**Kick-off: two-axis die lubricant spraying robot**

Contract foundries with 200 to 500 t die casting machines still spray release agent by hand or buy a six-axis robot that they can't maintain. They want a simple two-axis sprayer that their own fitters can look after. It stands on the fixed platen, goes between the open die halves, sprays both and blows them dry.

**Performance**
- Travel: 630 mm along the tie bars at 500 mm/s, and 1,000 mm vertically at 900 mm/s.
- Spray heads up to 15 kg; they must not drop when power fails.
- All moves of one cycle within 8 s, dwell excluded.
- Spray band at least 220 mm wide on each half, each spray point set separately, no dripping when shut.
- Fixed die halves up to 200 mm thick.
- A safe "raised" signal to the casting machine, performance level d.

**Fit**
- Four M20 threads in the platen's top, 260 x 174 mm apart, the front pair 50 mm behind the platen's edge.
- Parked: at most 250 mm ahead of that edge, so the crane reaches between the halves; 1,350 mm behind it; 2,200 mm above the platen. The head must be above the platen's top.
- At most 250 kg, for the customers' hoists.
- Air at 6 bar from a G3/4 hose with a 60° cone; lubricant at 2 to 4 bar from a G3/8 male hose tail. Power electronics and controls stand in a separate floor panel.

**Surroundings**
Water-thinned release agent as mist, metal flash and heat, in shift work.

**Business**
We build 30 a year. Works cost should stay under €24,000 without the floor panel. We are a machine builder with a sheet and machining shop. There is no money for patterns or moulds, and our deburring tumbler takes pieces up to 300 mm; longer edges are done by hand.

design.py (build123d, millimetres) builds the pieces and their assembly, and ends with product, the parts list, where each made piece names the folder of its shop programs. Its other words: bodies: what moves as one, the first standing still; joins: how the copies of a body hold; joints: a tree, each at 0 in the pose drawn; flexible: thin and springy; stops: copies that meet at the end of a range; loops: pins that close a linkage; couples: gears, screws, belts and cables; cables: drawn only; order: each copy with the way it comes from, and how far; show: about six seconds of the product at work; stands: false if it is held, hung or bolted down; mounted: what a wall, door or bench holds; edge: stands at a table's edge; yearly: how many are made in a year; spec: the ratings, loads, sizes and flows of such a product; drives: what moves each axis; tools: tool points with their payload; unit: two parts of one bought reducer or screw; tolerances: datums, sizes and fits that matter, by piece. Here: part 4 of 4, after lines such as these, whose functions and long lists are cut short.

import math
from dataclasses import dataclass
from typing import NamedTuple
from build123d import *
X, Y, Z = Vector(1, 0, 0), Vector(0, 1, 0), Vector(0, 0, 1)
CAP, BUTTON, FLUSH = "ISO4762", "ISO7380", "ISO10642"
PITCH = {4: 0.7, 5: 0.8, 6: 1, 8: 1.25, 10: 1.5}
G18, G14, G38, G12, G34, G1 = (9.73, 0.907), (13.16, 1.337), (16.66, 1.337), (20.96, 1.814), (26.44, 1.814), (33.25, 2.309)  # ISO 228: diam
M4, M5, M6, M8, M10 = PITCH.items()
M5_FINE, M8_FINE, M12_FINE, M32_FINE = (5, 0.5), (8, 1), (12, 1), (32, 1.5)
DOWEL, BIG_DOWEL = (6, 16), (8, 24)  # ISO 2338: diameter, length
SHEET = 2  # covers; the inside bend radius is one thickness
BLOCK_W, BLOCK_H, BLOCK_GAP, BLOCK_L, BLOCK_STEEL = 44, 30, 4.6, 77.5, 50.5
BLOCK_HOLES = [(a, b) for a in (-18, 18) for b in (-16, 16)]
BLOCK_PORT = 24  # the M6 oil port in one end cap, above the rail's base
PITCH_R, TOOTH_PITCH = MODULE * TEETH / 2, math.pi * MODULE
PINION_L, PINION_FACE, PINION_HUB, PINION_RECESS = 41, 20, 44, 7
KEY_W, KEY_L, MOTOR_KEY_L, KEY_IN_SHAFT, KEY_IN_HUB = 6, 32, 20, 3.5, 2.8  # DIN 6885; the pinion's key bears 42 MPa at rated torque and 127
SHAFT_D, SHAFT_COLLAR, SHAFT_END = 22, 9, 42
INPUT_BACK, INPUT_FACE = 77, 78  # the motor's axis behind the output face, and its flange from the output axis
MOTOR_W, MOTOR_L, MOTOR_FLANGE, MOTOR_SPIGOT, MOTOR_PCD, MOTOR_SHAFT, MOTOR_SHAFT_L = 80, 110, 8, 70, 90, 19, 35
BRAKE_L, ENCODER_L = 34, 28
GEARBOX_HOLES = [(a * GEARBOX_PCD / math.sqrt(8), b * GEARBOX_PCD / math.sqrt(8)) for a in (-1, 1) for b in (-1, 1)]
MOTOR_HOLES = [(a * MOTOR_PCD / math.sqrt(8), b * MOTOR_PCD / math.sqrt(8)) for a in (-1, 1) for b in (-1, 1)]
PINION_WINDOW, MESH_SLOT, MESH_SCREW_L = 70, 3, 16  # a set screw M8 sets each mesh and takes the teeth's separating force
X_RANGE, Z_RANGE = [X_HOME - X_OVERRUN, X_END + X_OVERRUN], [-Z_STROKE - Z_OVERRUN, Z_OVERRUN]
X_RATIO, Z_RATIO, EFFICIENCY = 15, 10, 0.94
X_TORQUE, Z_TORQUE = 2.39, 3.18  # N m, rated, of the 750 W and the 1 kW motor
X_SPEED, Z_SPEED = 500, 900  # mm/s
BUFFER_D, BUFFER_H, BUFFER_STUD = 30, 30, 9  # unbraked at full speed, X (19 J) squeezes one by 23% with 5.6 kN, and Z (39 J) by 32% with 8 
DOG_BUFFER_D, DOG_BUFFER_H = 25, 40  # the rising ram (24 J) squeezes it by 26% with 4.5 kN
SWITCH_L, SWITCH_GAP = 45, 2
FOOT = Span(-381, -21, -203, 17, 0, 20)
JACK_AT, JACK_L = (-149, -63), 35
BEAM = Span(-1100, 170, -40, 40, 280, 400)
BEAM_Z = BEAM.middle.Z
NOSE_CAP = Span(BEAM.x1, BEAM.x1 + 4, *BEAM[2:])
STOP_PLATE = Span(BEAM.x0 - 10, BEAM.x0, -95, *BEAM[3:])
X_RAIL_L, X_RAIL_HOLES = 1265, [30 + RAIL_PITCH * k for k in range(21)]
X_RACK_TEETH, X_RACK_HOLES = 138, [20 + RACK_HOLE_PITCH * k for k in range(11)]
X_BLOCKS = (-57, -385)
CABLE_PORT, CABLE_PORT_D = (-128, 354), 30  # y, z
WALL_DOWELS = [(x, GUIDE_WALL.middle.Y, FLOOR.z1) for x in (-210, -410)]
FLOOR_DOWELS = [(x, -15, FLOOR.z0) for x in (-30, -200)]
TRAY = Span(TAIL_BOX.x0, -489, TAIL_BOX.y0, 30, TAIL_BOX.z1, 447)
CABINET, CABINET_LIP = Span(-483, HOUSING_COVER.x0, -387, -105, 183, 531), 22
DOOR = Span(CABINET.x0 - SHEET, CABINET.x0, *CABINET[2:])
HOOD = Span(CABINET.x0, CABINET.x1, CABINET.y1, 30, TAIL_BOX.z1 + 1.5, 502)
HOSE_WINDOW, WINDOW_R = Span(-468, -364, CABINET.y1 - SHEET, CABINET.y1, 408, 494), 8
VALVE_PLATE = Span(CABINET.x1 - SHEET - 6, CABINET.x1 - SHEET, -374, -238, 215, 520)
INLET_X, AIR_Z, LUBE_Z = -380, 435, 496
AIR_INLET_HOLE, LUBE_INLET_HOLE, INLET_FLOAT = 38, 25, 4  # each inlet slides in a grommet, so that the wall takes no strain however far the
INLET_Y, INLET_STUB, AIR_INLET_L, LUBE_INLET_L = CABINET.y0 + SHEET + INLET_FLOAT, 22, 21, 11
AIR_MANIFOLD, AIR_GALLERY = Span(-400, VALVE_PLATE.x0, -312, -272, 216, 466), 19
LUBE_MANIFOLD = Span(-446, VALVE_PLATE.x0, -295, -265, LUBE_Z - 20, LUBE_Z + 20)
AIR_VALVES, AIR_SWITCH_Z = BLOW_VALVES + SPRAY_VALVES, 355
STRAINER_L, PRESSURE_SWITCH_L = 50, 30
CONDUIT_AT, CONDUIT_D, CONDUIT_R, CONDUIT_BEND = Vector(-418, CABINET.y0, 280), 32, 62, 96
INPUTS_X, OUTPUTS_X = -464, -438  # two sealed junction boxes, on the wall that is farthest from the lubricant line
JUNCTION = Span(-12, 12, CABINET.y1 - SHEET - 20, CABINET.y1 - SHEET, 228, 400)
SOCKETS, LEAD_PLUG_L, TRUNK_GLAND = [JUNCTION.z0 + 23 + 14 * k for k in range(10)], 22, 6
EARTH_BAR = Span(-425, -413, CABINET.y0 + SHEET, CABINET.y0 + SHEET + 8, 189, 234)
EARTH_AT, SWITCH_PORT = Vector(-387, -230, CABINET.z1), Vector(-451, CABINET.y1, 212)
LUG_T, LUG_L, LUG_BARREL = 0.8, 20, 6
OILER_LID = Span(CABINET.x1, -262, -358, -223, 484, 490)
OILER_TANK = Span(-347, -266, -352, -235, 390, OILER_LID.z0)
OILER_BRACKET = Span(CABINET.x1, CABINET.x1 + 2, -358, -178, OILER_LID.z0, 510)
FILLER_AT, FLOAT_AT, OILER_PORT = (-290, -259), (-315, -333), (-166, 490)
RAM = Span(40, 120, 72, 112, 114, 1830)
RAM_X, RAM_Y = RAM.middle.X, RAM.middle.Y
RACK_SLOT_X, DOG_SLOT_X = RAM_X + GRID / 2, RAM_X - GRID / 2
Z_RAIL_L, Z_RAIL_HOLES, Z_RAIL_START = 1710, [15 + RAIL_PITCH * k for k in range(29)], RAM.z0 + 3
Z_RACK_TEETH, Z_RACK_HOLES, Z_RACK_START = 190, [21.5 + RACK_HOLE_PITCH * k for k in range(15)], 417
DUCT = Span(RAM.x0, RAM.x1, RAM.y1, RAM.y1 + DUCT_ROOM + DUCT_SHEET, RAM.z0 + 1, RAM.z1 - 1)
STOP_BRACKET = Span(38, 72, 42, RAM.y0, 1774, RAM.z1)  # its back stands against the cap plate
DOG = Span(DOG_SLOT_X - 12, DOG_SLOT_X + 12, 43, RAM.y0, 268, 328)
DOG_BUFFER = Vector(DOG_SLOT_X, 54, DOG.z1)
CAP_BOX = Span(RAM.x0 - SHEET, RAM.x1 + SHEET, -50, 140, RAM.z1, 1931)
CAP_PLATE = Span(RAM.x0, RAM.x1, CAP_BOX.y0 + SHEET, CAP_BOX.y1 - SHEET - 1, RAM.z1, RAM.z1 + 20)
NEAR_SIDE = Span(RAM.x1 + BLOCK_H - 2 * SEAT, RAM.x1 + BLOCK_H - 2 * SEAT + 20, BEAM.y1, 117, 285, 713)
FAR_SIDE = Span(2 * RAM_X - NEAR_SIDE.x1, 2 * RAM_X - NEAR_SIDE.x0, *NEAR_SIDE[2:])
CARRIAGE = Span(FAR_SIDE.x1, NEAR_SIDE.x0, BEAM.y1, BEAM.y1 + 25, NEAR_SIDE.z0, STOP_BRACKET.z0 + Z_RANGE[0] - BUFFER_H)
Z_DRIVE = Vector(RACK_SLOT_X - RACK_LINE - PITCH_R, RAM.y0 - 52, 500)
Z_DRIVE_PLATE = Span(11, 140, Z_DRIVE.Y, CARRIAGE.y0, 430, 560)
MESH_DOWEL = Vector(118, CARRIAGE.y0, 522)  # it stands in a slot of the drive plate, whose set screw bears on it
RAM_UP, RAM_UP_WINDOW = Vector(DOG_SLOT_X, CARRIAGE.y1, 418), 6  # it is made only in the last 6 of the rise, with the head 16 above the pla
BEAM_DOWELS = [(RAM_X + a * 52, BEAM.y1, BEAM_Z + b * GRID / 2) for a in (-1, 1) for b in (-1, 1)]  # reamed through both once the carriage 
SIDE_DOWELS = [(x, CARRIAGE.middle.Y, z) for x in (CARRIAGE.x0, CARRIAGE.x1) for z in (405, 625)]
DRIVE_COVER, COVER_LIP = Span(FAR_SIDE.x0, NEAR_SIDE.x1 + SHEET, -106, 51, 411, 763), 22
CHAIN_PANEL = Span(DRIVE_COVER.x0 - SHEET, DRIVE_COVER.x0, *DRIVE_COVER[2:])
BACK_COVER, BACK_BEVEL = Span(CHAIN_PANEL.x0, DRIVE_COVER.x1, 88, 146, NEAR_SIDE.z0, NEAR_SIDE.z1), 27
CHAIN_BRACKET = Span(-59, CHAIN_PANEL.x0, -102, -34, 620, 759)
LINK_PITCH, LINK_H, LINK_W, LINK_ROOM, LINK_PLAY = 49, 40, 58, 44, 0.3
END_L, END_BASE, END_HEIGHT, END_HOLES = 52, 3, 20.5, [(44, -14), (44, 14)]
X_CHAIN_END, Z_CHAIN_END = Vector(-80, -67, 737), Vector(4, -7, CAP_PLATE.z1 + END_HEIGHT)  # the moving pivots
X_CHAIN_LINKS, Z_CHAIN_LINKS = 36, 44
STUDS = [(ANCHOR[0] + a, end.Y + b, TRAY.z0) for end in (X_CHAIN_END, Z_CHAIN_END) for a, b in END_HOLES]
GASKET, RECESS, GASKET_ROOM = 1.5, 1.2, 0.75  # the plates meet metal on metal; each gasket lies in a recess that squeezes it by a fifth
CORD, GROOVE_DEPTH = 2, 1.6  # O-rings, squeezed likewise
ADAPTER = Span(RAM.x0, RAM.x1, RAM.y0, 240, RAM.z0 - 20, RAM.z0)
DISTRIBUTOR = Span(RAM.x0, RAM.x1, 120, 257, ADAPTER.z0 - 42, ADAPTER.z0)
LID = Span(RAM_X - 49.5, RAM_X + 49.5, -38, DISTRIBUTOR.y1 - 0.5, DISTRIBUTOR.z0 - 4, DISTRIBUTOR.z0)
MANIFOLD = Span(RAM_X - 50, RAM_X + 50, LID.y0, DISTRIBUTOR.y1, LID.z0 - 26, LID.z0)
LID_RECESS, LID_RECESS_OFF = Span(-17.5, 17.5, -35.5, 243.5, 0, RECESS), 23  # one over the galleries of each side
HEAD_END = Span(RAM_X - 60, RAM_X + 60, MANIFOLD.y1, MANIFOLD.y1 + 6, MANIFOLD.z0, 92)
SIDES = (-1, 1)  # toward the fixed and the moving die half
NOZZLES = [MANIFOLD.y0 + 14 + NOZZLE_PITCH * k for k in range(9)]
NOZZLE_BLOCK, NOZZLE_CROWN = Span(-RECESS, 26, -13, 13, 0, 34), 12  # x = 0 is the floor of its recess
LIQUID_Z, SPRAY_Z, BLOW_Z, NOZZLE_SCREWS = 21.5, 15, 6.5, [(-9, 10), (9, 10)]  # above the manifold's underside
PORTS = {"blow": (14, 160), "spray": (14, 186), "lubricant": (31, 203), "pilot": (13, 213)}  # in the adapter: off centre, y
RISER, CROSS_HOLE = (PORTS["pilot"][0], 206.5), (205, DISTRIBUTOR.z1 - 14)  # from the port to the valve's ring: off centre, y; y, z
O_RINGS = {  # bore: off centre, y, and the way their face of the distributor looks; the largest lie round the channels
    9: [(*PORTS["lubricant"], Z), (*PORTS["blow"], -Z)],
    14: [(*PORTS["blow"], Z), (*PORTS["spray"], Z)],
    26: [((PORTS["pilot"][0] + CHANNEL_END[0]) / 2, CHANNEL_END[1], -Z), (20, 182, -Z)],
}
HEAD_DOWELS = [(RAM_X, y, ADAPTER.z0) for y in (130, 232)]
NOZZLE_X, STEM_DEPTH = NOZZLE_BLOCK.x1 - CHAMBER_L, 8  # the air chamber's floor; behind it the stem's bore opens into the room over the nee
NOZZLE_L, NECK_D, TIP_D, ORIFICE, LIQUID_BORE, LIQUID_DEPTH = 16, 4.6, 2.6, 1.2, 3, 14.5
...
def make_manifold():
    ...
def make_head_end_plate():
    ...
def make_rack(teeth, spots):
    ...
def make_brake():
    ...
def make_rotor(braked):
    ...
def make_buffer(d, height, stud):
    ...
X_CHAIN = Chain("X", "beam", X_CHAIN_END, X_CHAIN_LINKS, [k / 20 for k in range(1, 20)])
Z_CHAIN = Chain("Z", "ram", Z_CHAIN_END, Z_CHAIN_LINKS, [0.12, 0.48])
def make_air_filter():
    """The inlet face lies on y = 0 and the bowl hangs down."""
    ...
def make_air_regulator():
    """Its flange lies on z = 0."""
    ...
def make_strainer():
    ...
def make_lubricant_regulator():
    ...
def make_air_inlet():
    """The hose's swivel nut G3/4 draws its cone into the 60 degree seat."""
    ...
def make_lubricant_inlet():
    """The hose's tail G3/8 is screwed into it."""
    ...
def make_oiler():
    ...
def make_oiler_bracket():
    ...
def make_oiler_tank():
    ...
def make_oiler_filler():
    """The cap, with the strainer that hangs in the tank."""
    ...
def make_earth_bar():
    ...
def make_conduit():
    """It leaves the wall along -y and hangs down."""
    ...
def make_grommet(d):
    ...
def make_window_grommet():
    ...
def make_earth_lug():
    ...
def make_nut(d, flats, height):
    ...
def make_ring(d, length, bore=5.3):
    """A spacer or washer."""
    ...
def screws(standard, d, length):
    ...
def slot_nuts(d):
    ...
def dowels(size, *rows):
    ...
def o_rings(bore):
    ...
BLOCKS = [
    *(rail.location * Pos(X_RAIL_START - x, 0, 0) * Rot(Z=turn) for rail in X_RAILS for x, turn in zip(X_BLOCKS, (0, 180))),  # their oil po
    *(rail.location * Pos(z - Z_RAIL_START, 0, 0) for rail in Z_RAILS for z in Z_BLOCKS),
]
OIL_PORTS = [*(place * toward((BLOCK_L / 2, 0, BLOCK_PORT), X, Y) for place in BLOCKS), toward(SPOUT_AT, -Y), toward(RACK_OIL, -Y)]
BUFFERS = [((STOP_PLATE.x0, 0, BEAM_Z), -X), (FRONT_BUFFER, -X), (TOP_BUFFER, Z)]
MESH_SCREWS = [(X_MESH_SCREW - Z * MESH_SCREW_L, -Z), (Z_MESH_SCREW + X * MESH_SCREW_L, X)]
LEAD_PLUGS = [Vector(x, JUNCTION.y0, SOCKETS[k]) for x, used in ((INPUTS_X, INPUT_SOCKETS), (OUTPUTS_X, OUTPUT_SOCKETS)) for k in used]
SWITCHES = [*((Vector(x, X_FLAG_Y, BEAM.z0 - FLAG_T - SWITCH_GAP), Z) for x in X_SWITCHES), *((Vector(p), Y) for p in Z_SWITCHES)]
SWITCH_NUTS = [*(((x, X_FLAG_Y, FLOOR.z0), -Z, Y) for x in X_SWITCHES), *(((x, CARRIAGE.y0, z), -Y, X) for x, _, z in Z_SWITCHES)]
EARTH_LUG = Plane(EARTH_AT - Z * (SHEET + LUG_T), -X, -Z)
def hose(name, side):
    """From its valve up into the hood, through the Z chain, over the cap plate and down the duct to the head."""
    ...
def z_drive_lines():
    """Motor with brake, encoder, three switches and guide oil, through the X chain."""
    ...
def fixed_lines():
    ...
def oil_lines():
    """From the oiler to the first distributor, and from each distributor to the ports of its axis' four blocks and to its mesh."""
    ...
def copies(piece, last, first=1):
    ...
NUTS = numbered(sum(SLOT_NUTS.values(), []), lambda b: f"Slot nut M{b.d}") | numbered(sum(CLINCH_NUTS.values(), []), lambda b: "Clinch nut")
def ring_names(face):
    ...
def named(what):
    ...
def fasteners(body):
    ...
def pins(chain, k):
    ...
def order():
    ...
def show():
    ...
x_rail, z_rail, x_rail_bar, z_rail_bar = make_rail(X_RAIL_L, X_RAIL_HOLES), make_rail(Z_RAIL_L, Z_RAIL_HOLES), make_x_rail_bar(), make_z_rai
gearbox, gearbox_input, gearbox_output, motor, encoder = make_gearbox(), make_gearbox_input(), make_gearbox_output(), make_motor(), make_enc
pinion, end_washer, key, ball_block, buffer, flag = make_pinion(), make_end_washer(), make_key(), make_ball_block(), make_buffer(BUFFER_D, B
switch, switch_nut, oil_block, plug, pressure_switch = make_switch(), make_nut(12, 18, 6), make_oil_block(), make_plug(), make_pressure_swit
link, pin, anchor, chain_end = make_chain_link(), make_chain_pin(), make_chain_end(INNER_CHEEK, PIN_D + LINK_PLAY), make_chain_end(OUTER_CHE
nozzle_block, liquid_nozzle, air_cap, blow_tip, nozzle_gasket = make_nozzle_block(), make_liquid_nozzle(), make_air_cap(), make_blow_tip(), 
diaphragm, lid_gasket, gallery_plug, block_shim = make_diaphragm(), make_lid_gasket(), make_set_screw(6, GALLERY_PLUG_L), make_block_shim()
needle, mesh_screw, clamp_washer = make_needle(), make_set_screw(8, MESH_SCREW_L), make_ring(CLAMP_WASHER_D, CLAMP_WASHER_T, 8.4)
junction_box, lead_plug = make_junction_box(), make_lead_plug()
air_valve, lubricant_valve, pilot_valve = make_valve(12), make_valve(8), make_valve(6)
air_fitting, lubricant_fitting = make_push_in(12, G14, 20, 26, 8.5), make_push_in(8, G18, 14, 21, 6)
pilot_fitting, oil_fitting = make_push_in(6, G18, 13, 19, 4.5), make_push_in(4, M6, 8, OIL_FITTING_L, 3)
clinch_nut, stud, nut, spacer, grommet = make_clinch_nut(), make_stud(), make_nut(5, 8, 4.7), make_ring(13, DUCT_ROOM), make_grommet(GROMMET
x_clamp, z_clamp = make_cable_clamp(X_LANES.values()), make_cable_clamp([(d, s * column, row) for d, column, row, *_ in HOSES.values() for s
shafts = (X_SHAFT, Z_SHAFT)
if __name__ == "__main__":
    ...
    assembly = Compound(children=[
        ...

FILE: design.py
        Pos(TRAY.corner) * make_chain_tray(),  # Chain tray-1
        Pos(CABINET.corner) * make_cabinet(),  # Cabinet-1
        Pos(HOOD.corner) * make_hood(),  # Hood-1
        Pos(DOOR.corner) * make_door(),  # Door-1
        Pos(VALVE_PLATE.corner) * make_valve_plate(),  # Valve plate-1
        Pos(AIR_MANIFOLD.corner) * make_air_manifold(),  # Air manifold-1
        Pos(LUBE_MANIFOLD.corner) * make_lubricant_manifold(),  # Lubricant manifold-1
        Pos(BEAM.corner) * make_beam(),  # Beam-1
        Pos(NOSE_CAP.corner) * make_nose_cap(),  # Nose cap-1
        Pos(STOP_PLATE.corner) * make_stop_plate(),  # Stop plate-1
        Pos(CARRIAGE.corner) * make_carriage_plate(),  # Carriage plate-1
        Pos(NEAR_SIDE.corner) * make_near_side_plate(),  # Near side plate-1
        Pos(FAR_SIDE.corner) * make_far_side_plate(),  # Far side plate-1
        Pos(Z_DRIVE_PLATE.corner) * make_z_drive_plate(),  # Z drive plate-1
        Pos(DRIVE_COVER.corner) * make_drive_cover(),  # Drive cover-1
        Pos(CHAIN_PANEL.corner) * make_chain_panel(),  # Chain panel-1
        Pos(CHAIN_BRACKET.corner) * make_chain_bracket(),  # Chain bracket-1
        Pos(BACK_COVER.corner) * make_back_cover(),  # Back cover-1
        Pos(RAM.corner) * make_ram(),  # Ram-1
        Pos(DOG.corner) * make_stop_dog(),  # Stop dog-1
        Pos(STOP_BRACKET.corner) * make_stop_bracket(),  # Stop bracket-1
        Pos(DUCT.corner) * make_hose_duct(),  # Hose duct-1
        Pos(CAP_PLATE.corner) * make_cap_plate(),  # Cap plate-1
        Pos(CAP_BOX.corner) * make_cap_wall(),  # Cap wall-1
        Pos(CAP_BOX.corner) * make_cap_lid(),  # Cap lid-1
        Pos(ADAPTER.corner) * make_head_adapter(),  # Head adapter-1
        Pos(DISTRIBUTOR.corner) * make_distributor(),  # Distributor-1
        Pos(LID.corner) * make_manifold_lid(),  # Manifold lid-1
        Pos(MANIFOLD.corner) * make_manifold(),  # Manifold-1
        Pos(HEAD_END.corner) * make_head_end_plate(),  # Head end plate-1
        *[rail.location * x_rail for rail in X_RAILS],  # X rail
        *[rail.location * z_rail for rail in Z_RAILS],  # Z rail
        *[rail.location * x_rail_bar for rail in X_RAILS],  # X rail bar
        *[rail.location * z_rail_bar for rail in Z_RAILS],  # Z rail bar
        *[place * ball_block for place in BLOCKS],  # Ball block
        X_RACK.location * make_rack(X_RACK_TEETH, X_RACK_HOLES),  # X rack-1
        Z_RACK.location * make_rack(Z_RACK_TEETH, Z_RACK_HOLES),  # Z rack-1
        X_RACK.location * make_x_rack_bar(),  # X rack bar-1
        Z_RACK.location * make_z_rack_bar(),  # Z rack bar-1
        toward((DOG_SLOT_X, RAM.y0, RAM.z0), -Y, Z) * make_dog_bar(),  # Dog bar-1
        *[place * Pos(Z=BLOCK_H) * block_shim for place in BLOCKS[2:4] + BLOCKS[-2:]],  # Block shim
        X_GEARBOX.location * gearbox,  # X gearbox-1
        X_MOTOR.location * gearbox_input,  # X gearbox input-1
        X_SHAFT * gearbox_output,  # X gearbox output-1
        X_MOTOR.location * motor,  # X motor-1
        X_MOTOR.location * make_rotor(False),  # X rotor-1
        X_MOTOR.location * Pos(Z=MOTOR_L) * encoder,  # X encoder-1
        Z_GEARBOX.location * gearbox,  # Z gearbox-1
        Z_MOTOR.location * gearbox_input,  # Z gearbox input-1
        Z_SHAFT * gearbox_output,  # Z gearbox output-1
        Z_MOTOR.location * motor,  # Z motor-1
        Z_MOTOR.location * make_rotor(True),  # Z rotor-1
        Z_MOTOR.location * Pos(Z=MOTOR_L) * make_brake(),  # Z brake-1
        Z_MOTOR.location * Pos(Z=MOTOR_L + BRAKE_L) * encoder,  # Z encoder-1
        *[shaft * key for shaft in shafts],  # Key
        *[shaft * Pos(Z=SHAFT_COLLAR) * pinion for shaft in shafts],  # Pinion
        *[shaft * Pos(Z=SHAFT_COLLAR + PINION_L - PINION_RECESS) * end_washer for shaft in shafts],  # End washer
        *[toward(*place) * buffer for place in BUFFERS],  # Buffer
        Pos(DOG_BUFFER) * make_buffer(DOG_BUFFER_D, DOG_BUFFER_H, M6),  # Dog buffer-1
        *[toward(p, Y) * clamp_washer for axis in "XZ" for p in BOLTS[f"{axis} drive"].spots],  # Clamp washer
        *[toward(*place) * mesh_screw for place in MESH_SCREWS],  # Mesh screw
        *[place.location * flag for place in FLAGS],  # Flag
        *[toward(*place) * switch for place in SWITCHES[:2] + SWITCHES[3:]],  # Proximity switch
        toward(RAM_UP, Y) * switch,  # Ram-up switch-1
        *[toward(*place) * switch_nut for place in SWITCH_NUTS],  # Switch nut
        *[place.location * oil_block for place in OIL_BLOCKS],  # Oil distributor
        *[place * oil_fitting for place in OIL_PORTS],  # Oil fitting
        Pos(OILER_LID.corner) * make_oiler(),  # Oiler-1
        Pos(OILER_BRACKET.corner) * make_oiler_bracket(),  # Oiler bracket-1
        Pos(OILER_TANK.corner) * make_oiler_tank(),  # Oiler tank-1
        Pos(*FILLER_AT, OILER_LID.z1) * make_oiler_filler(),  # Oiler filler-1
        toward((INLET_X, CABINET.y0 - INLET_FLOAT, AIR_Z), -Y) * make_air_inlet(),  # Air inlet-1
        toward((INLET_X, CABINET.y0 - INLET_FLOAT, LUBE_Z), -Y) * make_lubricant_inlet(),  # Lubricant inlet-1
        toward((INLET_X, CABINET.y0, AIR_Z), -Y) * make_grommet(AIR_INLET_HOLE),  # Air inlet grommet-1
        toward((INLET_X, CABINET.y0, LUBE_Z), -Y) * make_grommet(LUBE_INLET_HOLE),  # Lubricant inlet grommet-1
        Pos(INLET_X, INLET_Y, AIR_Z) * make_air_filter(),  # Air filter-1
        REGULATOR.location * make_air_regulator(),  # Air regulator-1
        Pos(INLET_X, INLET_Y, LUBE_Z) * make_strainer(),  # Strainer-1
        Pos(INLET_X, INLET_Y + STRAINER_L, LUBE_Z) * make_lubricant_regulator(),  # Lubricant regulator-1
        *[place.location * air_valve for place in AIR_VALVE_PLACES],  # Air valve
        *[place.location * pilot_valve for place in PILOT_VALVE_PLACES],  # Pilot valve
        *[place.location * lubricant_valve for place in LUBE_VALVE_PLACES],  # Lubricant valve
        *[toward((m.x0, m.middle.Y, z), -X) * pressure_switch for m, z in ((AIR_MANIFOLD, AIR_SWITCH_Z), (LUBE_MANIFOLD, LUBE_Z))],  # Pressure switch
        *[toward((INLET_X, AIR_MANIFOLD.middle.Y, z), out) * plug for z, out in ((AIR_MANIFOLD.z0, -Z), (AIR_MANIFOLD.z1, Z))],  # Plug
        *[Pos(X=x) * junction_box for x in (INPUTS_X, OUTPUTS_X)],  # Junction box
        *[toward(p, -Y) * lead_plug for p in LEAD_PLUGS],  # Lead plug
        Pos(EARTH_BAR.corner) * make_earth_bar(),  # Earth bar-1
        Pos(CONDUIT_AT) * make_conduit(),  # Conduit-1
        toward(CONDUIT_AT + Y * SHEET, Y) * make_nut(32, 38, 6),  # Conduit nut-1
        *[toward(*place) * grommet for place in (((CABINET.x1, *OILER_PORT), X), (SWITCH_PORT, Y))],  # Grommet
        toward((CABINET.x1, *CABLE_PORT), X) * make_grommet(CABLE_PORT_D),  # Motor cable grommet-1
        Pos(HOSE_WINDOW.corner) * make_window_grommet(),  # Window grommet-1
        Pos(X_CHAIN.pivots[0]) * anchor,  # X chain anchor-1
        Pos(X_CHAIN_END) * chain_end,  # X chain end-1
        *[place * link for place in X_CHAIN.places],  # X chain link
        *[place * pin for place in X_CHAIN.pins],  # X chain pin
        *[Pos(p) * x_clamp for p in (X_CHAIN.pivots[0], X_CHAIN_END)],  # X chain cable clamp
        Pos(Z_CHAIN.pivots[0]) * anchor,  # Z chain anchor-1
        Pos(Z_CHAIN_END) * chain_end,  # Z chain end-1
        *[place * link for place in Z_CHAIN.places],  # Z chain link
        *[place * pin for place in Z_CHAIN.pins],  # Z chain pin
        *[place * z_clamp for place in (Pos(Z_CHAIN.pivots[0]), Pos(Z_CHAIN_END) * Rot(X=180))],  # Z chain cable clamp
        *[Pos(p) * diaphragm for p in pair(*PORTS["pilot"], DISTRIBUTOR.z1 - RECESS)],  # Diaphragm
        *[toward((RAM_X + s * LID_RECESS_OFF, 0, MANIFOLD.z1 - RECESS / 2), s * Z, s * X) * lid_gasket for s in SIDES],  # Lid gasket
        *[place.location * Pos(X=(GASKET - RECESS) / 2) * nozzle_gasket for place in NOZZLE_PLACES],  # Nozzle gasket
        *o_rings(9),  # O-ring 9x2
        *o_rings(14),  # O-ring 14x2
        *o_rings(26),  # O-ring 26x2
        *[toward((x, *CROSS_HOLE), out) * gallery_plug for x, out in ((DISTRIBUTOR.x0, -X), (DISTRIBUTOR.x1, X))],  # Gallery plug
        *[place.location * nozzle_block for place in NOZZLE_PLACES],  # Nozzle block
        *[place.location * toward((NOZZLE_X, 0, LIQUID_Z), X, Z) * liquid_nozzle for place in NOZZLE_PLACES],  # Liquid nozzle
        *[place.location * toward((NEEDLE_X, 0, NOZZLE_BLOCK.z1), -Z) * needle for place in NOZZLE_PLACES],  # Needle
        *[place.location * toward((NOZZLE_BLOCK.x1, 0, LIQUID_Z), X, Y) * air_cap for place in NOZZLE_PLACES],  # Air cap
        *[place.location * toward((NOZZLE_BLOCK.x1, 0, BLOW_Z), X, Z) * blow_tip for place in NOZZLE_PLACES],  # Blow tip
        *[Pos(p) * air_fitting for name in ("blow", "spray") for p in pair(*PORTS[name], ADAPTER.z1)],  # Air fitting
        *[Pos(p) * lubricant_fitting for p in pair(*PORTS["lubricant"], ADAPTER.z1)],  # Lubricant fitting
        *[Pos(p) * pilot_fitting for p in pair(*PORTS["pilot"], ADAPTER.z1)],  # Pilot fitting
        *dowels(DOWEL, (FLOOR_DOWELS + WALL_DOWELS, Z), (SIDE_DOWELS, X), (HEAD_DOWELS, Z)),  # Dowel
        *dowels(BIG_DOWEL, ([*BEAM_DOWELS, MESH_DOWEL], Y)),  # Big dowel
        *[toward(*place) * clinch_nut for place in clinch_seats(*CLINCH_NUTS)],  # Clinch nut
        *[Pos(p) * stud for p in STUDS],  # Stud
        *[toward(*place) * nut for place in (*((Vector(p) + Z * (SHEET + END_BASE), Z) for p in STUDS), (EARTH_AT - Z * (SHEET + 2 * LUG_T), -Z))],  # Nut M5
        Pos(*JACK_AT, FOOT.z1) * make_nut(10, 16, 5),  # Jack lock nut-1
        toward(EARTH_AT - Z * SHEET, -Z) * make_ring(10, LUG_T),  # Earth lock washer-1
        EARTH_LUG.location * make_earth_lug(),  # Earth lug-1
        *[toward((x, RAM.y1, z), Y) * spacer for x, _, z in BOLTS["duct"].spots],  # Spacer
        *slot_nuts(4),  # Slot nut M4
        *slot_nuts(5),  # Slot nut M5
        *slot_nuts(6),  # Slot nut M6
        *slot_nuts(8),  # Slot nut M8
        *screws(BUTTON, 5, 8),  # Button screw M5x8
        *screws(BUTTON, 5, 12),  # Button screw M5x12
        *screws(BUTTON, 5, 35),  # Button screw M5x35
        *screws(BUTTON, 6, 12),  # Button screw M6x12
        *screws(BUTTON, 8, 12),  # Button screw M8x12
        *screws(CAP, 4, 35),  # Cap screw M4x35
        *screws(CAP, 5, 8),  # Cap screw M5x8
        *screws(CAP, 5, 10),  # Cap screw M5x10
        *screws(CAP, 5, 12),  # Cap screw M5x12
        *screws(CAP, 5, 16),  # Cap screw M5x16
        *screws(CAP, 5, 20),  # Cap screw M5x20
        *screws(CAP, 5, 25),  # Cap screw M5x25
        *screws(CAP, 5, 45),  # Cap screw M5x45
        *screws(CAP, 6, 16),  # Cap screw M6x16
        *screws(CAP, 6, 20),  # Cap screw M6x20
        *screws(CAP, 6, 25),  # Cap screw M6x25
        *screws(CAP, 6, 30),  # Cap screw M6x30
        *screws(CAP, 6, 35),  # Cap screw M6x35
        *screws(CAP, 8, 25),  # Cap screw M8x25
        *screws(CAP, 8, 30),  # Cap screw M8x30
        *screws(CAP, 8, 35),  # Cap screw M8x35
        *screws(CAP, 8, 40),  # Cap screw M8x40
        *screws(CAP, 10, 35),  # Cap screw M10x35
        *screws(FLUSH, 4, 12),  # Countersunk screw M4x12
        *screws(FLUSH, 4, 16),  # Countersunk screw M4x16
        *screws(FLUSH, 5, 14),  # Countersunk screw M5x14
        *screws(FLUSH, 5, 20),  # Countersunk screw M5x20
        *screws(FLUSH, 8, 20),  # Countersunk screw M8x20
        *screws(FLUSH, 8, 25),  # Countersunk screw M8x25
    ])


# ======== The product

STEEL, THIN_STEEL, ALUMINIUM, BRASS, FKM = "mild steel S235", "steel DC01", "aluminium 6061-T6", "brass C360", "rubber FKM"
STRONG_STEEL, STAINLESS = "structural steel S355", "stainless steel 304"
BLUE, GREY, BLACK, RED, NATURAL, ZINC = "#4d7ab5 paint", "#a2a6ad paint", "#26282a paint", "#4a1519 anodised", "aluminium", "zinc steel"
BLACK_PLASTIC = "#1c1c1c plastic"
X_SERVO = "AC servo motor 750 W, 2.39 N m, 3000 rpm, 80 frame, IP65, absolute encoder"
Z_SERVO = "AC servo motor 1 kW, 3.18 N m, 3000 rpm, 80 frame, IP65, absolute encoder, spring-applied brake 4 N m"
OILER = "automatic guide oiler 0.8 l, 24 V 5 W, with float switch"


def made(material, finish, names):
    return {name: {"folder": name.lower().replace(" ", "_"), "material": material, "finish": finish} for name in names.split(", ")}


def bought(what, material, finish, grams, *threads):
    return {"bought": what, "material": material, "finish": finish, "grams": grams, **({"threads": threads} if threads else {})}


def thread(male, size, start, run):
    return {"male": male, "d": size[0], "pitch": size[1], "from": start, "to": Vector(start) + run}


def drive_pieces(axis, servo, ratio):
    gears = f"right-angle planetary gearbox size 90, {ratio}:1, 130 N m"
    tapped_holes = [*(thread(False, M6, (a, b, 0), Z * -14) for a, b in GEARBOX_HOLES), *(thread(False, M6, (INPUT_FACE, a, b - INPUT_BACK), X * -14) for a, b in MOTOR_HOLES)]
    return {
        f"{axis} gearbox": bought(gears, "aluminium", NATURAL, 4300, *tapped_holes),
        f"{axis} gearbox input": bought(gears, "steel", "bright steel", 300),
        f"{axis} gearbox output": bought(gears, "steel", "bright steel", 1000, thread(False, M8, (0, 0, SHAFT_END), Z * -19)),
        f"{axis} motor": bought(servo, "aluminium", "black paint", 2100),
        f"{axis} rotor": bought(servo, "steel", "bright steel", 950),
        f"{axis} encoder": bought(servo, "aluminium", "black paint", 200),
    }


def chain_pieces(chain):
    what = f"cable chain {LINK_ROOM} x 34 inside, pitch {LINK_PITCH}, radius 95, pre-tensioned, {chain.links} links with end brackets"
    return {f"{chain.name} chain {part}": bought(what, "PA6-GF30", finish, grams)
            for part, finish, grams in (("link", BLACK_PLASTIC, 38), ("pin", "#b5b02e plastic", 1.4), ("anchor", BLACK_PLASTIC, 25), ("end", BLACK_PLASTIC, 25), ("cable clamp", BLACK_PLASTIC, 11))}


def drive(axis, torque, ratio, speed, **more):
    force = round(torque * ratio * EFFICIENCY / PITCH_R * 1000)
    return {"joint": axis, "by": [f"{axis} motor-1", f"{axis} rotor-1"], "rated": force, "peak": 3 * force, "speed": speed, **more}


def flows():
    """Each circuit of the head, from its fitting to the farthest nozzle."""
    mouths = {
        "blow": ("air", 6, (NOZZLE_X + NOZZLE_L - 1, 0, BLOW_Z)),  # 1,200 NL/min a side
        "spray": ("air", 4, (NOZZLE_BLOCK.x1, 3.2, LIQUID_Z)),  # 80 NL/min a nozzle; this point lies in the air cap, behind its ring gap of 0.3
        "lubricant": ("water", 4, (NOZZLE_X + NOZZLE_L - 1, 0, LIQUID_Z)),  # up to 9 ml/s a nozzle, as its needle is set; it is a release agent thinned with water
    }
    return [{"of": medium, "bar": bar, "in": port, "out": place.from_local_coords(mouth)}
            for name, (medium, bar, mouth) in mouths.items() for port, place in zip(pair(*PORTS[name], ADAPTER.z1), NOZZLE_PLACES[::len(NOZZLES)])]


DRIVES = [drive("X", X_TORQUE, X_RATIO, X_SPEED), drive("Z", Z_TORQUE, Z_RATIO, Z_SPEED, brake=True)]

product = {
    "name": "Two-axis die lubricant spraying robot",
    "yearly": 30,
    "pieces": {
        **made(STEEL, BLACK, "Foot plate, Column, Gusset, Pedestal plate"),
        **made(STEEL, ZINC, "Floor plate, Guide wall, Rear plate, Far wall, X drive plate, Scraper, Valve plate, Flag, End washer"),
        **made(STRONG_STEEL, ZINC, "Stop plate, Stop dog, Dog bar"),
        **made(STRONG_STEEL, BLUE, "Tail end, Stop bracket"),
        **made(STAINLESS, "stainless steel", "Block shim"),
        **made(STEEL, "bright steel", "X rail bar, Z rail bar, X rack bar, Z rack bar"),
        **made(STEEL, "#75736f paint", "Near side plate, Far side plate"),
        **made(STEEL, BLUE, "Front plate, Nose cap"),
        **made(THIN_STEEL, BLUE, "Housing cover, Tail box, Chain tray, Drive cover, Chain panel, Chain bracket, Back cover, Cap wall, Cap lid"),
        **made(THIN_STEEL, GREY, "Cabinet, Hood, Door"),
        **made("aluminium 6063-T6", "#9b9ea5 anodised", "Beam, Ram"),
        **made("aluminium 5052-H32", "#9b9ea5 anodised", "Hose duct"),
        **made(ALUMINIUM, "#55565a anodised", "Cap plate, Head adapter"),
        **made(ALUMINIUM, NATURAL, "Carriage plate, Z drive plate, Air manifold, Lubricant manifold"),
        **made(ALUMINIUM, RED, "Distributor, Manifold, Manifold lid, Head end plate"),
        **made(FKM, "black rubber", "Diaphragm, Lid gasket, Nozzle gasket"),
        **made("case-hardening steel 16MnCr5", "bright steel", "Pinion"),
        **made(BRASS, "brass", "Liquid nozzle"),
        **made("copper", "copper", "Oil spout"),
        "Needle": {"folder": "needle", "material": BRASS, "finish": "brass", "threads": [thread(True, M5_FINE, (0, 0, 0), Z * NEEDLE_HEAD)]},
        "Air cap": {"folder": "air_cap", "material": BRASS, "finish": "nickel", "threads": [thread(True, M12_FINE, (0, 0, -RELIEF_W), Z * (RELIEF_W - AIR_CAP.shank))]},
        "Blow tip": {"folder": "blow_tip", "material": BRASS, "finish": "nickel", "threads": [thread(True, M6, (0, 0, -RELIEF_W), Z * (RELIEF_W - BLOW_TIP.shank))]},
        "Nozzle block": {"folder": "nozzle_block", "material": ALUMINIUM, "finish": RED, "threads": [
            thread(False, M12_FINE, (NOZZLE_BLOCK.x1, 0, LIQUID_Z), X * -(AIR_CAP.shank + 2)), thread(False, M6, (NOZZLE_BLOCK.x1, 0, BLOW_Z), X * -(BLOW_TIP.shank + 2)),
            thread(False, M5_FINE, (NEEDLE_X, 0, NOZZLE_BLOCK.z1), Z * -NEEDLE_THREAD)]},
        "X rail": bought(f"profile rail 20, {X_RAIL_L} long", "bearing steel", "ground steel", round(2.21 * X_RAIL_L)),
        "Z rail": bought(f"profile rail 20, {Z_RAIL_L} long", "bearing steel", "ground steel", round(2.21 * Z_RAIL_L)),
        "Ball block": bought("ball carriage for profile rail 20, standard, double wipers, oil port M6, 17.8 kN", "bearing steel", "ground steel", 300,
                             *(thread(False, M5, (a, b, BLOCK_H), Z * -6.5) for a, b in BLOCK_HOLES), thread(False, M6, (BLOCK_L / 2, 0, BLOCK_PORT), X * -7.5)),
        "X rack": bought(f"gear rack module 2, 24 x 24, {X_RACK_TEETH} teeth, induction hardened", "steel C45", "bright steel", 3400),
        "Z rack": bought(f"gear rack module 2, 24 x 24, {Z_RACK_TEETH} teeth, induction hardened", "steel C45", "bright steel", 4720),
        **drive_pieces("X", X_SERVO, X_RATIO),
        **drive_pieces("Z", Z_SERVO, Z_RATIO),
        "Z brake": bought(Z_SERVO, "steel", "black paint", 800),
        "Key": bought(f"shaft key DIN 6885 AB, 6 x 6, {KEY_L} long", "steel C45", "bright steel", 8.8),
        "Clamp washer": bought("hardened clamping washer DIN 6340 for M8, 23 x 4", "steel C45", "blackened steel", 11),
        "Mesh screw": {"bought": f"ISO4026 M8x{MESH_SCREW_L}", "finish": "blackened steel"},
        "Buffer": bought("polyurethane buffer 30 x 30, 90 Shore A, on a steel disc with stud M8", "rubber", "black rubber", 40, thread(True, M8, (0, 0, 0), Z * -BUFFER_STUD)),
        "Dog buffer": bought("polyurethane buffer 25 x 40, 90 Shore A, on a steel disc with stud M6", "rubber", "black rubber", 33, thread(True, M6, (0, 0, 0), Z * -BUFFER_STUD)),
        "Proximity switch": bought("inductive proximity sensor M12x1, 4 mm, 24 V PNP", "brass", "nickel", 25, thread(True, M12_FINE, (0, 0, 0), Z * (4 - SWITCH_L))),
        "Ram-up switch": bought("fail-safe inductive proximity sensor M12x1, 4 mm, 24 V, two self-tested outputs, PL d", "brass", "nickel", 25,
                                thread(True, M12_FINE, (0, 0, 0), Z * (4 - SWITCH_L))),
        "Switch nut": {"bought": "ISO4035 M12x1"},
        **chain_pieces(X_CHAIN),
        **chain_pieces(Z_CHAIN),
        "Oiler": bought(OILER, "aluminium", "black paint", 880),
        "Oiler bracket": bought(OILER, "mild steel", ZINC, 70),
        "Oiler tank": bought(OILER, "PA6", "clear", 110),
        "Oiler filler": bought(OILER, "PA6", "#d4b012 plastic", 40),
        "Oil distributor": bought("metering oil distributor, 5 outlets for 4 mm tube", "brass", "brass", 180),
        "Oil fitting": bought("push-in fitting M6, 4 mm tube, straight, compact", "brass", "nickel", 4, thread(True, M6, (0, 0, 0), Z * -6)),
        "Air fitting": bought("push-in fitting G1/4, 12 mm tube, straight, 10 bar", "brass", "nickel", 40, thread(True, G14, (0, 0, 0), Z * -6)),
        "Lubricant fitting": bought("push-in fitting G1/8, 8 mm tube, straight, 10 bar", "brass", "nickel", 17, thread(True, G18, (0, 0, 0), Z * -6)),
        "Pilot fitting": bought("push-in fitting G1/8, 6 mm tube, straight, 10 bar", "brass", "nickel", 14, thread(True, G18, (0, 0, 0), Z * -6)),
        "Air valve": bought("solenoid valve 2/2 normally shut, flanged, 12 mm tube, 24 V 5 W, IP65, 10 bar", "brass", "brass", 280),
        "Lubricant valve": bought("solenoid valve 2/2 normally shut, flanged, 8 mm tube, FKM, 24 V 5 W, IP65, 10 bar", "stainless steel", "stainless steel", 260),
        "Pilot valve": bought("solenoid valve 3/2 normally open, flanged, 6 mm tube, 24 V 3 W, IP65, 10 bar", "aluminium", NATURAL, 150),
        "Air regulator": bought("flanged air pressure regulator with a gauge in its knob, 0.5 to 6 bar", "aluminium", "dark grey paint", 260),
        "Air filter": bought("air filter G1 to G3/4, 40 micron, with water trap, 10 bar", "aluminium", "dark grey paint", 520,
                             thread(False, G1, (0, 0, 0), Y * 19), thread(True, G34, (0, AIR_MANIFOLD.y0 - INLET_Y, 0), Y * 9)),
        "Strainer": bought("line strainer G1/2, 100 micron", "stainless steel", "stainless steel", 320,
                           thread(False, G12, (0, 0, 0), Y * 15), thread(True, G12, (0, STRAINER_L, 0), Y * 9)),

        "Lubricant regulator": bought("liquid pressure regulator G1/2 with a gauge in its knob, 1 to 4 bar", "brass", "nickel", 520,
                                      thread(False, G12, (0, 0, 0), Y * 12), thread(True, G12, (0, LUBE_MANIFOLD.y0 - INLET_Y - STRAINER_L, 0), Y * 7)),
        "Air inlet": bought("hose union G1 to G3/4 with a 60 degree cone seat", "brass", "nickel", 190,
                            thread(True, G1, (0, 0, -INLET_STUB), Z * 14)),  # the cell's hose screws on its outer end
        "Lubricant inlet": bought("reducing nipple G1/2 to G3/8 inside", "brass", "nickel", 75,
                                  thread(True, G12, (0, 0, -INLET_STUB), Z * 14), thread(False, G38, (0, 0, LUBE_INLET_L), Z * -11)),
        "Pressure switch": bought("pressure switch G1/4, 1 to 10 bar, 24 V, IP67", "stainless steel", "stainless steel", 70, thread(True, G14, (0, 0, 0), Z * -8)),
        "Plug": bought("taper screw plug DIN906 R1/2, steel, hexagon socket 10", STEEL, "blackened steel", 21.5, thread(True, G12, (0, 0, 0), Z * -10)),
        "Junction box": bought("potted sensor and actuator junction box, 10 sockets M8, 4 poles, 24 V 4 A, IP67, with trunk cable", "PA6 V0", "grey plastic", 130,
                               *(thread(False, M8_FINE, (0, JUNCTION.y0, z), Y * 7) for z in SOCKETS)),
        "Lead plug": bought("keyed plug connector M8, 4 poles, IP67, moulded on its lead", "TPU", BLACK_PLASTIC, 5, thread(True, M8_FINE, (0, 0, 0), Z * -6)),
        "Earth bar": bought("earth terminal bar 12 x 8, for two wires of 2.5 mm2", "brass", "brass", 34,
                            *(thread(False, M5, Vector(p) + Y * SHEET - EARTH_BAR.corner, Y * 8) for p in BOLTS["earth bar"].spots)),
        "Conduit": bought("corrugated conduit NW 29 with gland M32x1.5", "PA6", BLACK_PLASTIC, 55, thread(True, M32_FINE, (0, 0, 0), Y * 10)),
        "Conduit nut": bought("gland lock nut M32x1.5", "PA6", BLACK_PLASTIC, 4, thread(False, M32_FINE, (0, 0, 0), Z * 6)),
        "Grommet": {**bought("rubber grommet for a 16 mm hole, 16 x 12, 2 mm panel", "rubber", "black rubber", 1.1), "flexible": True},
        "Motor cable grommet": {**bought("rubber grommet for a 30 mm hole, 30 x 26, 2 mm panel", "rubber", "black rubber", 2), "flexible": True},
        "Air inlet grommet": {**bought("rubber grommet for a 38 mm hole, 38 x 34, 2 mm panel", "rubber", "black rubber", 2.6), "flexible": True},
        "Lubricant inlet grommet": {**bought("rubber grommet for a 25 mm hole, 25 x 21, 2 mm panel", "rubber", "black rubber", 1.7), "flexible": True},
        "Window grommet": {**bought("grommet strip for a 2 mm panel, 370 long", "rubber", "black rubber", 5.5), "flexible": True},
        "Earth lug": bought("crimp ring lug M5 for the earth wire, 2.5 mm2", "copper", "tin", 2.5),
        "Earth lock washer": bought("serrated lock washer M5", "spring steel", ZINC, 0.3),
        **{f"O-ring {bore}x{CORD}": {"bought": f"ORING {bore}x{CORD}", "material": FKM} for bore in O_RINGS},
        "Gallery plug": {"bought": "ISO4026 M6x6", "material": STAINLESS, "finish": "stainless steel"},
        "Dowel": {"bought": "ISO2338 {}x{}".format(*DOWEL)},
        "Big dowel": {"bought": "ISO2338 {}x{}".format(*BIG_DOWEL)},
        "Clinch nut": {"bought": "CLINCH M5"},
        "Stud": {"bought": "STUD M5x10"},
        "Jack lock nut": {"bought": "ISO4035 M10", "finish": "blackened steel"},
        "Nut M5": {"bought": "ISO4032 M5"},
        "Spacer": bought("round spacer 13 x 5.3 x 25", "aluminium", NATURAL, 7.5),
        **{f"Slot nut M{d}": bought(f"sliding nut for slot 8, M{d}, 20 long", "mild steel", ZINC, 12, thread(False, (d, PITCH[d]), (0, 0, 1.2), Z * -7.6)) for d in SLOT_NUTS},
        **{b.piece: {"bought": f"{b.standard} M{b.d}x{b.length}", "finish": ZINC if b.d in (4, 10) else "blackened steel"} for b in BOLTS.values()},
    },
    "bodies": {
        "frame": ["Foot plate-1"],
        "beam": [
            *named("Beam, X rack, X rack bar, Nose cap, Stop plate, Carriage plate, Near side plate, Far side plate, Z drive plate, Z gearbox, Z motor, Z brake, Z encoder"),
            *named("Drive cover, Chain panel, Chain bracket, Back cover, Oil distributor-2, X chain end"), "X chain cable clamp-2", *pins(X_CHAIN, X_CHAIN_LINKS),
            *copies("X rail", 2), *copies("X rail bar", 2), *copies("Flag", 2),
            *named("Buffer-1, Buffer-3, Ram-up switch, Mesh screw-2, Oil fitting-10"), *copies("Ball block", 8, 5), *copies("Oil fitting", 8, 5),
            *copies("Dowel", 8, 5), *copies("Big dowel", 5), *copies("Clamp washer", 8, 5),
            *copies("Proximity switch", 4, 3), *copies("Switch nut", 5, 3), *copies("Block shim", 4, 3), *fasteners("beam")],
        "ram": [
            *named("Ram, Z rack, Z rack bar, Flag-3, Dog buffer, Stop dog, Dog bar, Stop bracket, Hose duct, Cap plate, Cap wall, Cap lid, Z chain end"),
            "Z chain cable clamp-2", *pins(Z_CHAIN, Z_CHAIN_LINKS),
            *named("Head adapter, Distributor, Manifold lid, Manifold, Head end plate"), *ring_names(Z), *ring_names(-Z),
            *(n for piece in ("Z rail", "Z rail bar", "Diaphragm", "Lid gasket", "Gallery plug", "Lubricant fitting", "Pilot fitting") for n in copies(piece, 2)),
            *(n for piece in ("Nozzle block", "Nozzle gasket", "Liquid nozzle", "Needle", "Air cap", "Blow tip") for n in copies(piece, len(NOZZLE_PLACES))),
            *copies("Air fitting", 4), *copies("Spacer", 6), *copies("Dowel", 10, 9), *fasteners("ram")],
        **{f"{axis} pinion": [f"Pinion-{k}", f"Key-{k}", f"End washer-{k}", f"{axis} gearbox output-1", *fasteners(f"{axis} pinion")] for k, axis in enumerate("XZ", 1)},
        **{f"{axis} rotor": [f"{axis} rotor-1", f"{axis} gearbox input-1"] for axis in "XZ"},
        **{body: [f"{chain.name} chain link-{k + 1}", *pins(chain, k)] for chain in (X_CHAIN, Z_CHAIN) for k, body in enumerate(chain.bodies)},
    },
    # Every screw, buffer stud and nozzle tip takes medium-strength thread locker, and the pipe threads and gallery plugs take sealant; neither is listed as a join
    "joins": [
        *([*named(two), "weld"] for two in ("Column, Foot plate", "Pedestal plate, Column", "Gusset, Column", "Gusset, Pedestal plate")),  # MAG fillets
        *([*named(two), "weld"] for two in ("Tail end, Tail box", "Chain tray, Tail box", "Hood, Cabinet", "Chain bracket, Chain panel")),  # TIG stitches
        *([n, f"{sheet}-1", "press"] for sheet, keys in CLINCH_NUTS.items() for key in keys for n in NUTS[key]),
        *([n, "Chain tray-1", "press"] for n in copies("Stud", 4)),
        *([f"Liquid nozzle-{k + 1}", f"Nozzle block-{k + 1}", "press"] for k in range(len(NOZZLE_PLACES))),  # up to its flange; the air cap keeps it captive
        # The dowels are m6 in H7, a light drive fit; the beam's four stand in open holes and take retaining compound
        *([n, f"{plate}-1", "press"] for plate, last, first in (("Floor plate", 4, 1), ("Carriage plate", 8, 5), ("Distributor", 10, 9)) for n in copies("Dowel", last, first)),
        *([n, "Carriage plate-1", "press"] for n in copies("Big dowel", 5)),
        ["Oil spout-1", "Guide wall-1", "glue"],  # retaining compound
    ],
    "tolerances": {"together": [["Beam", "Carriage plate"]]},  # they are marked, and stay a pair
    "joints": [
        {"name": "X", "type": "slide", "on": "frame", "moves": "beam", "at": (X_BLOCKS[0], 0, BEAM_Z), "axis": X, "range": X_RANGE},
        {"name": "Z", "type": "slide", "on": "beam", "moves": "ram", "at": (RAM_X, RAM_Y, Z_DRIVE.Z), "axis": Z, "range": Z_RANGE},
        *({"name": name, "type": "hinge", "on": carrier, "moves": name, "at": plane.origin, "axis": plane.z_dir}
          for name, carrier, plane in (("X pinion", "frame", X_GEARBOX), ("X rotor", "frame", X_MOTOR), ("Z pinion", "beam", Z_GEARBOX), ("Z rotor", "beam", Z_MOTOR))),
        *X_CHAIN.joints(),
        *Z_CHAIN.joints(),
    ],
    "loops": [{"between": [chain.bodies[-1], chain.carrier], "at": chain.end, "axis": Y} for chain in (X_CHAIN, Z_CHAIN)],
    "couples": [
        {"follows": "X pinion", "drive": "X", "ratio": math.degrees(1 / PITCH_R), "between": ["Pinion-1", "X rack-1"]},
        {"follows": "Z pinion", "drive": "Z", "ratio": -math.degrees(1 / PITCH_R), "between": ["Pinion-2", "Z rack-1"]},
        *({"follows": f"{axis} rotor", "drive": f"{axis} pinion", "ratio": ratio, "between": [f"{axis} gearbox input-1", f"{axis} gearbox output-1"], "unit": True}
          for axis, ratio in (("X", X_RATIO), ("Z", Z_RATIO))),
    ],
    "stops": [
        {"joint": "X", "at": X_RANGE[0], "between": ["Buffer-1", "Tail end-1"]},
        {"joint": "X", "at": X_RANGE[1], "between": ["Stop plate-1", "Buffer-2"]},
        {"joint": "Z", "at": Z_RANGE[0], "between": ["Stop bracket-1", "Buffer-3"]},
        {"joint": "Z", "at": Z_RANGE[1], "between": ["Dog buffer-1", "Carriage plate-1"]},
    ],
    "drives": DRIVES,
    "tools": [{"on": "Manifold-1", "at": MANIFOLD.middle, "payload_kg": 15}],
    # The floor panel (400 V three-phase, 3 kVA; left out) holds the isolator, an RCD, a 10 A breaker for each servo drive, both drives with their motor protection,
    # a braking resistor on the Z drive (50 ohm, 100 W, with a thermal switch), which takes the energy of the sinking ram,
    # the 24 V supply with a 4 A fuse for the outputs and a 1 A fuse for the inputs, the PLC and the safety relay.
    # Six cables and the earth wire plug into it and come through the conduit; the conduit is cut short, and they begin in its gland
    # The cabinet is wet, so it holds no mains terminal: the four servo cables are screened and run unbroken to the keyed plugs on their motors.
    #   X drive, 230 V, 5.1 A rated, 15 A peak: X motor, cable 4 x 1.5 mm2 (9 across); its 5 V, 0.2 A and data: X encoder, cable of 7.
    #   Z drive, 230 V, 7.3 A rated, 22 A peak: Z motor, cable 4 x 1.5 + 2 x 0.5 mm2 in the X chain; its brake output, 24 V, 0.5 A: the two thin cores; Z encoder as for X.
    #   24 V, 5 A, outputs box, trunk of 8 with 13 cores, 9 of 10 sockets: four air valves, two lubricant valves (0.2 A each), two pilot valves (0.13 A)
    #   and the oiler (0.2 A; its float's signal comes back in the same lead), each on a lead of 4 to a PLC output.
    #   24 V, inputs box, trunk of 8 with 11 cores, 7 of 10 sockets: air and lubricant pressure to the PLC; two X and two Z limits straight to the drives' overtravel
    #   inputs, which answer in 1 ms; both channels of ram up to the safety relay, whose contacts let the die close. The Z switches' leads pass the X chain.
    #   The stop button on the panel, or the gate of the casting cell's fence, opens the safety relay: both drives stop, then lose their torque, and the brake falls in.
    #   The air and lubricant valves shut, and the pilot valves fall open and shut the head's diaphragms with 6 bar against 4. The cell's air supply has the dump valve.
    #   Protective earth: a wire of 2.5 mm2 to the earth bar and on to the cabinet's earth screw, on bare metal, and a core to each motor's case in its own cable.
    "cables": [*(hose(name, side) for name in HOSES for side in SIDES), *z_drive_lines(), *fixed_lines(), *oil_lines()],
    "order": order(),
    "show": show(),
    "stands": False,
    "mounted": ["Foot plate-1"],
    "edge": [1, 0, FOOT.x1],  # the platen ends with the foot; the head goes down in front of it
    "spec": {
        "grams": 215000,
        "flows": flows(),
        "loads": [
            {"on": "Head adapter-1", "newtons": 225, "way": -Z},  # the heaviest head, rising at 5 m/s2
            *({"joint": d["joint"], "newtons": d["peak"]} for d in DRIVES),  # each drive against its stops
        ],
    },
}
